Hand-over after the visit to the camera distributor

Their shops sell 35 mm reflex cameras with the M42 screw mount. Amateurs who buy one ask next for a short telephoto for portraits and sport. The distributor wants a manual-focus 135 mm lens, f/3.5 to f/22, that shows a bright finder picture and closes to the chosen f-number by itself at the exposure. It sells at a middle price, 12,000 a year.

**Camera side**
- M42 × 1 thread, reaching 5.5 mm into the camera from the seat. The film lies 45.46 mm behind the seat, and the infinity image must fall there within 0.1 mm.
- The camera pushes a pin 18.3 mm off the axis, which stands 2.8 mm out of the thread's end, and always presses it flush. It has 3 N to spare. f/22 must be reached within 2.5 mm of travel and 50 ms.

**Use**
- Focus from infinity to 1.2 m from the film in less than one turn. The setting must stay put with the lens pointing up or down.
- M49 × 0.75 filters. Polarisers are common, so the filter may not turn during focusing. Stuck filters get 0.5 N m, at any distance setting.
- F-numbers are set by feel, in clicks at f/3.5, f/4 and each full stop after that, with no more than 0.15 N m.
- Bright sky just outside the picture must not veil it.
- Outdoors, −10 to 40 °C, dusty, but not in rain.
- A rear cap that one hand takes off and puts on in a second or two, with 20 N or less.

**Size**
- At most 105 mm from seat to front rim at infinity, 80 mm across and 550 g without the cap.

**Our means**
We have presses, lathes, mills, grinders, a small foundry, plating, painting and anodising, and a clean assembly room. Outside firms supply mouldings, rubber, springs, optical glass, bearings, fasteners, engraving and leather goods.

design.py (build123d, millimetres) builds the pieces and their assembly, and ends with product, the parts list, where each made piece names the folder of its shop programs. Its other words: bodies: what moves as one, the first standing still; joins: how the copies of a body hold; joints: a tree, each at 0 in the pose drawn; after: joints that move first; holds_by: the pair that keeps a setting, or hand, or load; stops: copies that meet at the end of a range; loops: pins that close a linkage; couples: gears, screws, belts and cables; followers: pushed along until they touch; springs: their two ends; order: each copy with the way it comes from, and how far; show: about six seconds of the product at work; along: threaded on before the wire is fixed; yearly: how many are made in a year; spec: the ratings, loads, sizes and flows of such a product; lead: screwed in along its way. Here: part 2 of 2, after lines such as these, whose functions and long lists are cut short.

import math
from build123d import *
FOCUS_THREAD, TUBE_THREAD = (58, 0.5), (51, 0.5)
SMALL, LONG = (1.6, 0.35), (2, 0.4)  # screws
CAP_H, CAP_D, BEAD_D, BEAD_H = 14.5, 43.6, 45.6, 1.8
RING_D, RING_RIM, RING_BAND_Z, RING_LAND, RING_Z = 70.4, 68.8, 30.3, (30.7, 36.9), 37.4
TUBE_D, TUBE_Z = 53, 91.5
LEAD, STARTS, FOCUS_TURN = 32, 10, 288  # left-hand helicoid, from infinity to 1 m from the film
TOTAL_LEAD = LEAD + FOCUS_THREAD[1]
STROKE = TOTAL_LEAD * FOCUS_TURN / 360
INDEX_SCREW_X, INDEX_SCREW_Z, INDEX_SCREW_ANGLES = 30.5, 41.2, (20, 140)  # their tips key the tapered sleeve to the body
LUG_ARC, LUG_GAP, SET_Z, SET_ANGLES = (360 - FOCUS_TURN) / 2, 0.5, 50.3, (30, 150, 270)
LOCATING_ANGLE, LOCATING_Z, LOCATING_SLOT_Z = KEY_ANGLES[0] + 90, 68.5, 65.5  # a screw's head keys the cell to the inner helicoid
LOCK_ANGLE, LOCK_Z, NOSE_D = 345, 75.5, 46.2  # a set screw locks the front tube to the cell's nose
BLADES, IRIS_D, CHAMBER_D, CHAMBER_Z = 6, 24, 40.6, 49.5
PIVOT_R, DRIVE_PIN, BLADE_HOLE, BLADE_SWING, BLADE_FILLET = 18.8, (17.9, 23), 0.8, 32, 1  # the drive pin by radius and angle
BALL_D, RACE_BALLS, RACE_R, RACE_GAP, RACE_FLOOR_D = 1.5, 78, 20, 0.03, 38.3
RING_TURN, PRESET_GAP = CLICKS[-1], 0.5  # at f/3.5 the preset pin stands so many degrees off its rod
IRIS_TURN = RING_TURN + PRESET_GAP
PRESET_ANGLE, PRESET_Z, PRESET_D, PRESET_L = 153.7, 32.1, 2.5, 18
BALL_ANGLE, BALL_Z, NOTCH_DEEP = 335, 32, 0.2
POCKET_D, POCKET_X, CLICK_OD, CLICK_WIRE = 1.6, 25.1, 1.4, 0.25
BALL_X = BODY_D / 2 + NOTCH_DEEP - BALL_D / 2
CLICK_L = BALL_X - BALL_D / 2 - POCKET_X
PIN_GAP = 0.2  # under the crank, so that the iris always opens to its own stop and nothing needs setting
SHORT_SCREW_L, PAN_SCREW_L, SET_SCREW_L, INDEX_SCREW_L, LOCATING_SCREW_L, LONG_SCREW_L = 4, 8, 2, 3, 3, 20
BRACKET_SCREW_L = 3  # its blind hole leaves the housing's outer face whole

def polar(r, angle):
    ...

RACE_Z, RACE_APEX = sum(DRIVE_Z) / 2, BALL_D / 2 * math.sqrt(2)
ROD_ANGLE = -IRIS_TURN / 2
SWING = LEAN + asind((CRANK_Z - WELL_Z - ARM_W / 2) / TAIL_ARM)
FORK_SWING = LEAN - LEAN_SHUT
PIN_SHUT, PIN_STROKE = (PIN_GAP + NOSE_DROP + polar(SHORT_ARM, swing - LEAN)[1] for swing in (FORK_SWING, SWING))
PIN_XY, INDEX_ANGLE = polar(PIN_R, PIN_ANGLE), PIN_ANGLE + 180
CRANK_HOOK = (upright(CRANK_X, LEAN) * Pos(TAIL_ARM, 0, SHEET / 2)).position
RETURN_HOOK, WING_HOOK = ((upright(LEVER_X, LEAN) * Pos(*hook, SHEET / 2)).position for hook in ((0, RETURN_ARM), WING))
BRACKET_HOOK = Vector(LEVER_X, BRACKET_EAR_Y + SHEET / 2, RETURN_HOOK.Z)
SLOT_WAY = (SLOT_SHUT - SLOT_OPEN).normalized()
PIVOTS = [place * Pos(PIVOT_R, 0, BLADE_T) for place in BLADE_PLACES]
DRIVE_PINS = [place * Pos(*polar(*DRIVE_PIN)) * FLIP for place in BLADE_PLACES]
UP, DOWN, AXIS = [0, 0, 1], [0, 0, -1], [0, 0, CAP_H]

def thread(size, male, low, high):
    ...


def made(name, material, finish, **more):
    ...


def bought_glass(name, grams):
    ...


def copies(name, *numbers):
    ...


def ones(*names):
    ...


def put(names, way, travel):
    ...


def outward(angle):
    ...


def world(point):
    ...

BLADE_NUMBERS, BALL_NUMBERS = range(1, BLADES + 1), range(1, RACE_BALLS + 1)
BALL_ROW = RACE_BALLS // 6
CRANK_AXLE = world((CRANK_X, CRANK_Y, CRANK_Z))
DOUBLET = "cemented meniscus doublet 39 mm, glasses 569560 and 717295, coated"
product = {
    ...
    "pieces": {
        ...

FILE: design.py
        **made("Overtravel spring", "spring steel", "steel"),
        "Front element": bought_glass("meniscus lens 42 mm, glass 589613, coated", 19),
        "Doublet crown": bought_glass(DOUBLET, 51),
        "Doublet flint": bought_glass(DOUBLET, 34),
        "Rear element": bought_glass("meniscus lens 29 mm, glass 673322, coated", 7),
        "Housing screw": {"bought": f"ISO10642 M2x{LONG_SCREW_L}"},
        "Set screw": {"bought": f"ISO4026 M1.6x{SET_SCREW_L}"},

        "Index screw": {"bought": f"ISO4026 M1.6x{INDEX_SCREW_L}"},
        "Lock screw": {"bought": f"ISO4026 M1.6x{INDEX_SCREW_L}"},
        "Locating screw": {"bought": "spectacle screw M1.6 x 3, head 2.5, slotted, stainless", "material": "stainless steel 304",
                           "finish": "stainless steel", "grams": 0.07, "threads": [thread(SMALL, True, 0, -LOCATING_SCREW_L)]},
        "Key screw": {"bought": f"ISO7045 M1.6x{SHORT_SCREW_L}"},
        "Bracket screw": {"bought": f"ISO7045 M1.6x{BRACKET_SCREW_L}"},
        "Pan screw": {"bought": f"ISO7045 M1.6x{PAN_SCREW_L}"},
        "Preset pin": {"bought": f"ISO2338 {PRESET_D}x{PRESET_L}"},
        "Click ball": {"bought": f"BALL {BALL_D}"},
        "Race ball": {"bought": f"BALL {BALL_D}"},
    },
    "bodies": {
        "frame": ones("Body"),
        "focus ring": ones("Middle helicoid", "Scale sleeve", "Focus grip") + copies("Set screw", 1, 2, 3),
        "head": ones("Inner helicoid", "Front tube", "Optical cell", "Rear cell", "Front element", "Doublet crown", "Doublet flint",
                     "Rear element", "Spacer", "Name ring", "Rear retainer", "Focus shim", "Locating screw", "Lock screw")
        + copies("Pan screw", 1, 2, 3) + copies("Race ball", *BALL_NUMBERS),
        "aperture ring": ones("Aperture ring", "Preset pin"),
        "ball": ones("Click ball"),
        "pin": ones("Stop-down pin"),
        "bell crank": ones("Bell crank"),
        "fork lever": ones("Fork lever"),
        "drive ring": ones("Drive ring", "Iris pin", "Preset rod"),
        **{f"blade {n}": copies("Blade", n) + copies("Blade pin", n, n + BLADES) for n in BLADE_NUMBERS},
    },
    # the screws and both retaining rings are also locked with a drop of lacquer
    "joins": [
        ["Rear cap-1", "Rear housing-1", "snap"],  # its nubs are ramped both ways, and it is pulled off for use
        ["Focus grip-1", "Scale sleeve-1", "press"], ["Preset pin-1", "Aperture ring-1", "press"],
        ["Iris pin-1", "Drive ring-1", "stake"], ["Preset rod-1", "Drive ring-1", "stake"], ["Crank rivet-1", "Crank bracket-1", "stake"],
        *[[pin, f"Blade-{n}", "stake"] for n in BLADE_NUMBERS for pin in copies("Blade pin", n, n + BLADES)],
    ],
    "joints": [
        # the focus stays set by the friction of both threads and their stiff grease
        {"name": "focus", "type": "screw", "on": "frame", "moves": "focus ring", "at": AXIS, "axis": UP, "pitch": FOCUS_THREAD[1],
         "range": [0, FOCUS_TURN]},
        {"name": "extension", "type": "slide", "on": "frame", "moves": "head", "at": AXIS, "axis": UP, "range": [0, STROKE]},
        {"name": "aperture", "type": "hinge", "on": "frame", "moves": "aperture ring", "at": world((0, 0, PRESET_Z)), "axis": UP,
         "range": [0, RING_TURN], "holds_by": ones("Click ball", "Aperture ring")},
        {"name": "click", "type": "slide", "on": "frame", "moves": "ball", "at": world((*polar(BALL_X, BALL_ANGLE), BALL_Z)),
         "axis": outward(BALL_ANGLE), "range": [-2 * NOTCH_DEEP, 0]},
        {"name": "stop-down", "type": "slide", "on": "frame", "moves": "pin", "at": world(PIN_XY), "axis": UP, "range": [0, PIN_STROKE]},
        {"name": "crank", "type": "hinge", "on": "frame", "moves": "bell crank", "at": CRANK_AXLE, "axis": [-1, 0, 0], "range": [0, SWING]},
        # the overtravel spring draws the fork lever after the crank, until the preset rod meets the preset pin
        {"name": "fork", "type": "hinge", "on": "frame", "moves": "fork lever", "at": CRANK_AXLE, "axis": [-1, 0, 0], "range": [0, FORK_SWING],
         "after": {"aperture": RING_TURN, "stop-down": PIN_STROKE}},
        {"name": "iris", "type": "hinge", "on": "head", "moves": "drive ring", "at": world((0, 0, RACE_Z)), "axis": UP, "range": [0, IRIS_TURN]},
        *[{"name": f"swing {n}", "type": "hinge", "on": "head", "moves": f"blade {n}", "at": list(pivot.position), "axis": UP,
           "range": [0, BLADE_SWING]} for n, pivot in enumerate(PIVOTS, 1)],
    ],
    "stops": [
        *[{"joint": "focus", "at": at, "between": ones("Scale sleeve", "Body")} for at in (0, FOCUS_TURN)],
        *[{"joint": "aperture", "at": at, "between": ones("Preset pin", "Body")} for at in (0, RING_TURN)],
        {"joint": "stop-down", "at": 0, "between": ones("Stop-down pin", "Rear housing")},
        # the pin bears on the crank all the way, and ends where the crank's tail meets the housing
        {"joint": "stop-down", "at": PIN_STROKE, "between": ones("Stop-down pin", "Bell crank")},
        {"joint": "crank", "at": SWING, "between": ones("Bell crank", "Rear housing")},
        {"joint": "fork", "at": 0, "between": ones("Iris pin", "Rear cell")},
        {"joint": "fork", "at": FORK_SWING, "between": ones("Preset rod", "Preset pin")},
    ],
    "loops": [
        {"between": ["drive ring", f"blade {n}"], "type": "slot", "at": list(pin.position), "axis": UP,
         "along": list(SLOT_WAY.rotate(Axis.Z, ROD_ANGLE + (n - 1) * 360 / BLADES))} for n, pin in enumerate(DRIVE_PINS, 1)
    ],
    "couples": [
        {"follows": "extension", "drive": "focus", "ratio": TOTAL_LEAD / 360, "between": ones("Inner helicoid", "Middle helicoid"),
         "left": True, "starts": STARTS},
        # no gears: the iris pin slides along in the fork, which keeps this ratio within its play
        {"follows": "iris", "drive": "fork", "ratio": IRIS_TURN / FORK_SWING, "between": ones("Iris pin", "Fork lever")},
    ],
    "followers": [
        {"joint": "click", "between": ones("Click ball", "Aperture ring"), "toward": 1},
        {"joint": "crank", "between": ones("Bell crank", "Stop-down pin"), "toward": -1},
    ],
    "springs": [
        {"copy": "Click spring-1", "from": ["frame", world((*polar(POCKET_X, BALL_ANGLE), BALL_Z))],
         "to": ["ball", world((*polar(POCKET_X + CLICK_L, BALL_ANGLE), BALL_Z))]},
        {"copy": "Return spring-1", "from": ["fork lever", world(RETURN_HOOK)], "to": ["frame", world(BRACKET_HOOK)]},
        {"copy": "Overtravel spring-1", "from": ["bell crank", world(CRANK_HOOK)], "to": ["fork lever", world(WING_HOOK)]},
    ],
    "order": [
        *[{"group": f"blade {n}", "steps": [{"put": copies("Blade", n)}, put(copies("Blade pin", n), UP, 2), put(copies("Blade pin", n + BLADES), DOWN, 2)]}
          for n in BLADE_NUMBERS],
        {"group": "drive", "steps": [{"put": ones("Drive ring")}, put(ones("Iris pin", "Preset rod"), DOWN, 5)]},
        {"group": "optics", "steps": [
            {"put": ones("Optical cell")}, *[put([f"@blade {n}"], DOWN, 10) for n in reversed(BLADE_NUMBERS)], put(["@drive"], DOWN, 10),
            # with the cell rear upward, the balls roll down its cone into the drive ring's vee; the rear cell then shuts them in
            *[put(copies("Race ball", *BALL_NUMBERS[k + odd:k + BALL_ROW:2]), [*polar(1, (k + BALL_ROW // 2) * 360 / RACE_BALLS), -1], 5)
              for k in range(0, RACE_BALLS, BALL_ROW) for odd in (0, 1)],
            put(ones("Rear cell"), DOWN, 46), put(copies("Pan screw", 1, 2, 3), DOWN, 50), put(ones("Doublet crown", "Doublet flint"), UP, 40),
            put(ones("Spacer"), UP, 20), put(ones("Front element"), UP, 15), put(ones("Name ring"), UP, 10),
            put(ones("Rear element"), DOWN, 16), put(ones("Rear retainer"), DOWN, 16),
            # the head's back focus is measured, and its shim chosen to suit
            put(ones("Focus shim"), DOWN, 70), put(ones("Locating screw"), outward(LOCATING_ANGLE), 5)]},
        {"group": "lever", "steps": [
            {"put": ones("Crank bracket")}, *[put(ones(name), [-1, 0, 0], 6) for name in ("Fork lever", "Bell crank", "Crank rivet", "Overtravel spring")],
            put(ones("Return spring"), [-1, 0, 0], 6)]},
        {"group": "mount", "steps": [
            {"put": ones("Rear housing")}, put(ones("Stop-down pin"), UP, 40), put(["@lever"], UP, 30), put(copies("Bracket screw", 1, 2), UP, 30)]},
        {"group": "preset", "steps": [{"put": ones("Aperture ring")}, put(ones("Preset pin"), outward(PRESET_ANGLE), 20)]},
        {"group": "sleeve", "steps": [{"put": ones("Scale sleeve")}, put(ones("Focus grip"), UP, 10)]},
        {"put": ones("Body")},
        put(ones("Click spring"), outward(BALL_ANGLE), 10), put(ones("Click ball"), outward(BALL_ANGLE), 5), put(["@preset"], DOWN, 15),
        put(ones("Middle helicoid"), UP, 15), {**put(ones("Inner helicoid"), UP, 38), "lead": -LEAD, "at": AXIS},
        put(copies("Guide key", 1, 2), DOWN, 42), put(copies("Key screw", 1, 2, 3, 4), DOWN, 10),
        put(["@optics"], UP, 70), put(ones("Front tube"), UP, 36), put(ones("Lock screw"), outward(LOCK_ANGLE), 10),
        put(["@mount"], DOWN, 40), put(copies("Housing screw", 1, 2, 3, 4), DOWN, 35),
        # infinity is trimmed on a collimator, and then locked by the scale sleeve's set screws
        put(["@sleeve"], UP, 48), *[put(copies("Set screw", n), outward(a), 8) for n, a in enumerate(SET_ANGLES, 1)],
        put(ones("Tapered sleeve"), UP, 56), *[put(copies("Index screw", n), outward(a), 8) for n, a in enumerate(INDEX_SCREW_ANGLES, 1)],
        put(ones("Rear cap"), DOWN, 12),
    ],
    "spec": {
        "size": [RING_D, RING_D, CAP_H + TUBE_Z], "grams": 430,
        "mates": [["Rear housing-1", "M42x1"], ["Front tube-1", "M49x0.75"]],
        "work": [{"drive": "focus", "by": "hand", "out": "extension", "travel": 26},
                 # the camera pushes the pin, and the crank lets the fork lever close the iris as far as the aperture ring is set
                 {"drive": "stop-down", "by": "finger", "out": "crank", "travel": SWING},
                 {"drive": "fork", "by": "spring", "out": "swing 1", "travel": BLADE_SWING}],
    },
    "show": [
        {"move": {"focus": FOCUS_TURN}, "seconds": 2}, {"move": {"aperture": RING_TURN, "stop-down": PIN_GAP}, "seconds": 0.8},
        {"move": {"stop-down": PIN_SHUT, "fork": FORK_SWING}, "seconds": 0.8}, {"move": {"stop-down": PIN_GAP, "fork": 0}, "seconds": 0.6},
        {"move": {"focus": 0, "aperture": 0, "stop-down": 0}, "seconds": 1.8},
    ],
}
